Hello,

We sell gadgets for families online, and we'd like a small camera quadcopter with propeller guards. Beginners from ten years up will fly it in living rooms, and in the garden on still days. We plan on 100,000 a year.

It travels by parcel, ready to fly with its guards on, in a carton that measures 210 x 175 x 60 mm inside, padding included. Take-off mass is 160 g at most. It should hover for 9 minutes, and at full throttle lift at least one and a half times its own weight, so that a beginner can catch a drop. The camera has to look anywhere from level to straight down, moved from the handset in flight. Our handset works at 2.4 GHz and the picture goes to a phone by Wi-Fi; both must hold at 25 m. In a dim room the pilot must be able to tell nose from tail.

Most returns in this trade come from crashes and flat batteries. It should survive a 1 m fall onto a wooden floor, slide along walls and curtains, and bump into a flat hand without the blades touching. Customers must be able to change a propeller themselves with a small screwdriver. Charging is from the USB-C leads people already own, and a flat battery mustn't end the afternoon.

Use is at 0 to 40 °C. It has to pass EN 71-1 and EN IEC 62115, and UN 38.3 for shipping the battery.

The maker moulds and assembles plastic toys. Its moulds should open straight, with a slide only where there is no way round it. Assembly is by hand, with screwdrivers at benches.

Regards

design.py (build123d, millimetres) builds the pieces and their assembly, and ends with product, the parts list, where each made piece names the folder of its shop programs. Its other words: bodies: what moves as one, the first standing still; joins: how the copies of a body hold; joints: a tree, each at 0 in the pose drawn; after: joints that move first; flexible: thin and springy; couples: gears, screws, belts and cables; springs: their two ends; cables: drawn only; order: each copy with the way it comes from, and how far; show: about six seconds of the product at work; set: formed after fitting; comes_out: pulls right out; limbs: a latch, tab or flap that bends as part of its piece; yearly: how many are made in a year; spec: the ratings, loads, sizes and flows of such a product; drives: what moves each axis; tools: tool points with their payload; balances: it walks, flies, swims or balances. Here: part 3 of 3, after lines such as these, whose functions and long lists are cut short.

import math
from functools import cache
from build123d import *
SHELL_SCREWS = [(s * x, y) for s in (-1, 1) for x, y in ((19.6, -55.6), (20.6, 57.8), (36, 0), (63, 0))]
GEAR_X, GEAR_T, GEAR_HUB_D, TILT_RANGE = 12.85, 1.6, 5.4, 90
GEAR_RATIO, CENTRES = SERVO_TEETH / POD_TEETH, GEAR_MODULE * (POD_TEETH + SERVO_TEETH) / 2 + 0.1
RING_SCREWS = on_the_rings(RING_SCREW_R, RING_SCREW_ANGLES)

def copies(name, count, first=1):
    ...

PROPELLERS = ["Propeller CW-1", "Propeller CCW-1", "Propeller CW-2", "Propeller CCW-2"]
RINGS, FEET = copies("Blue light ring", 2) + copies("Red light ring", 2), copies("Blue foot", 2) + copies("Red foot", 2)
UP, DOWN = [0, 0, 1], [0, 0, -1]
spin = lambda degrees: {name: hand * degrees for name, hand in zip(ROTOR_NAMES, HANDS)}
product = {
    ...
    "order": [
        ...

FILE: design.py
        {"put": copies("LED board", 4), "from": DOWN, "travel": 10},
        {"put": FEET, "from": DOWN, "travel": 10},
        {"put": copies("Foot screw", 4), "from": DOWN, "travel": 15},
        {"put": ["Flow window-1"], "from": DOWN, "travel": 10},
        {"put": ["Flow camera-1"], "from": UP, "travel": 30},
        {"group": "video", "steps": [{"put": ["Video board-1"]}, {"put": ["Video plug-2", "Wi-Fi module-1"], "from": [0, 1, 0], "travel": 8},
                                     {"put": ["Heat sink-1"], "from": [0, 1, 0], "travel": 8}]},
        {"put": ["@video"], "from": UP, "travel": 25},
        {"group": "main", "steps": [{"put": ["Main board-1"]},
                                    {"put": [*copies("Motor plug", 4), *copies("Light plug", 4), "Servo plug-1", "Panel plug-1", "Video plug-1", "Barometer-1"], "from": UP, "travel": 8},
                                    {"put": ["Battery plug-1"], "from": DOWN, "travel": 8}, {"put": ["Foam pad-2"], "from": UP, "travel": 8},
                                    {"put": copies("Grommet", 4), "from": UP, "travel": 8}]},
        {"put": ["@main"], "from": UP, "travel": 30},
        {"put": copies("Main board screw", 4), "from": UP, "travel": 15},
        {"group": "servo", "steps": [{"put": ["Servo case-1", "Servo output-1"]}, {"put": ["Servo gear-1"], "from": [1, 0, 0], "travel": 8}, {"put": ["Horn screw-1"], "from": [1, 0, 0], "travel": 10}]},
        {"put": ["@servo"], "from": UP, "travel": 25},
        {"group": "pod", "steps": [{"put": ["Camera front-1"]}, {"put": ["Lens window-1", "Lens bezel-1"], "from": [0, -1, 0], "travel": 8},
                                   {"put": ["Camera module-1"], "from": [0, 1, 0], "travel": 20}, {"put": ["Foam pad-1"], "from": [0, 1, 0], "travel": 15},
                                   {"put": ["Camera back-1"], "from": [0, 1, 0], "travel": 15}, {"put": ["Tilt spring-1"], "from": [-1, 0, 0], "travel": 6}]},
        {"put": ["@pod"], "from": UP, "travel": 25},
        {"put": ["Pod gear-1"], "from": [1, 0, 0], "travel": 8},
        {"group": "switch", "steps": [{"put": ["Switch board-1"]}, {"put": ["Switch body-1", "Switch plunger-1"], "from": UP, "travel": 6}, {"put": ["Panel plug-2"], "from": DOWN, "travel": 6}]},
        {"group": "top", "steps": [{"put": ["Upper shell-1"]}, {"put": ["Icon panel-1"], "from": UP, "travel": 8}, {"put": ["Power button-1", "Light baffle-1"], "from": DOWN, "travel": 30},
                                   {"put": ["@switch"], "from": DOWN, "travel": 25}, {"put": copies("Switch board screw", 2), "from": DOWN, "travel": 25}]},
        {"put": ["@top"], "from": UP, "travel": 30},
        {"put": [*copies("Shell screw", len(SHELL_SCREWS)), *copies("Ring screw", len(RING_SCREWS))], "from": DOWN, "travel": 20},
        {"put": PROPELLERS, "from": UP, "travel": 15},
        {"put": copies("Propeller screw", 8), "from": UP, "travel": 15},
        {"put": ["Cage-1", "Cage-2"], "from": UP, "travel": 20},
        {"group": "protection", "steps": [{"put": ["Battery board-1"]}, {"put": ["Battery socket-1"], "from": UP, "travel": 8}]},
        {"group": "pack", "steps": [{"put": ["Battery tray-1"]}, {"put": ["Cell-1"], "from": UP, "travel": 20}, {"put": ["@protection"], "from": UP, "travel": 20},
                                    {"put": ["Thermistor-1"], "from": UP, "travel": 8}, {"put": ["Battery lid-1"], "from": UP, "travel": 15}]},
        {"put": ["@pack"], "from": [0, 1, 0], "travel": 80},  # bought in finished
    ],
    "show": [{"light": True, "seconds": 0.5}, {"move": spin(720), "seconds": 1.5, "steady": True}, {"move": {**spin(1800), "tilt servo": TILT_RANGE / GEAR_RATIO}, "seconds": 2, "steady": True},
             {"move": {**spin(2880), "tilt servo": 0}, "seconds": 2, "steady": True}],
    "spec": {"size": [185, 155, 50], "grams": 143, "volts": 3.7, "watts": 29, "run_hours": 0.15, "celsius": [0, 40]},
}
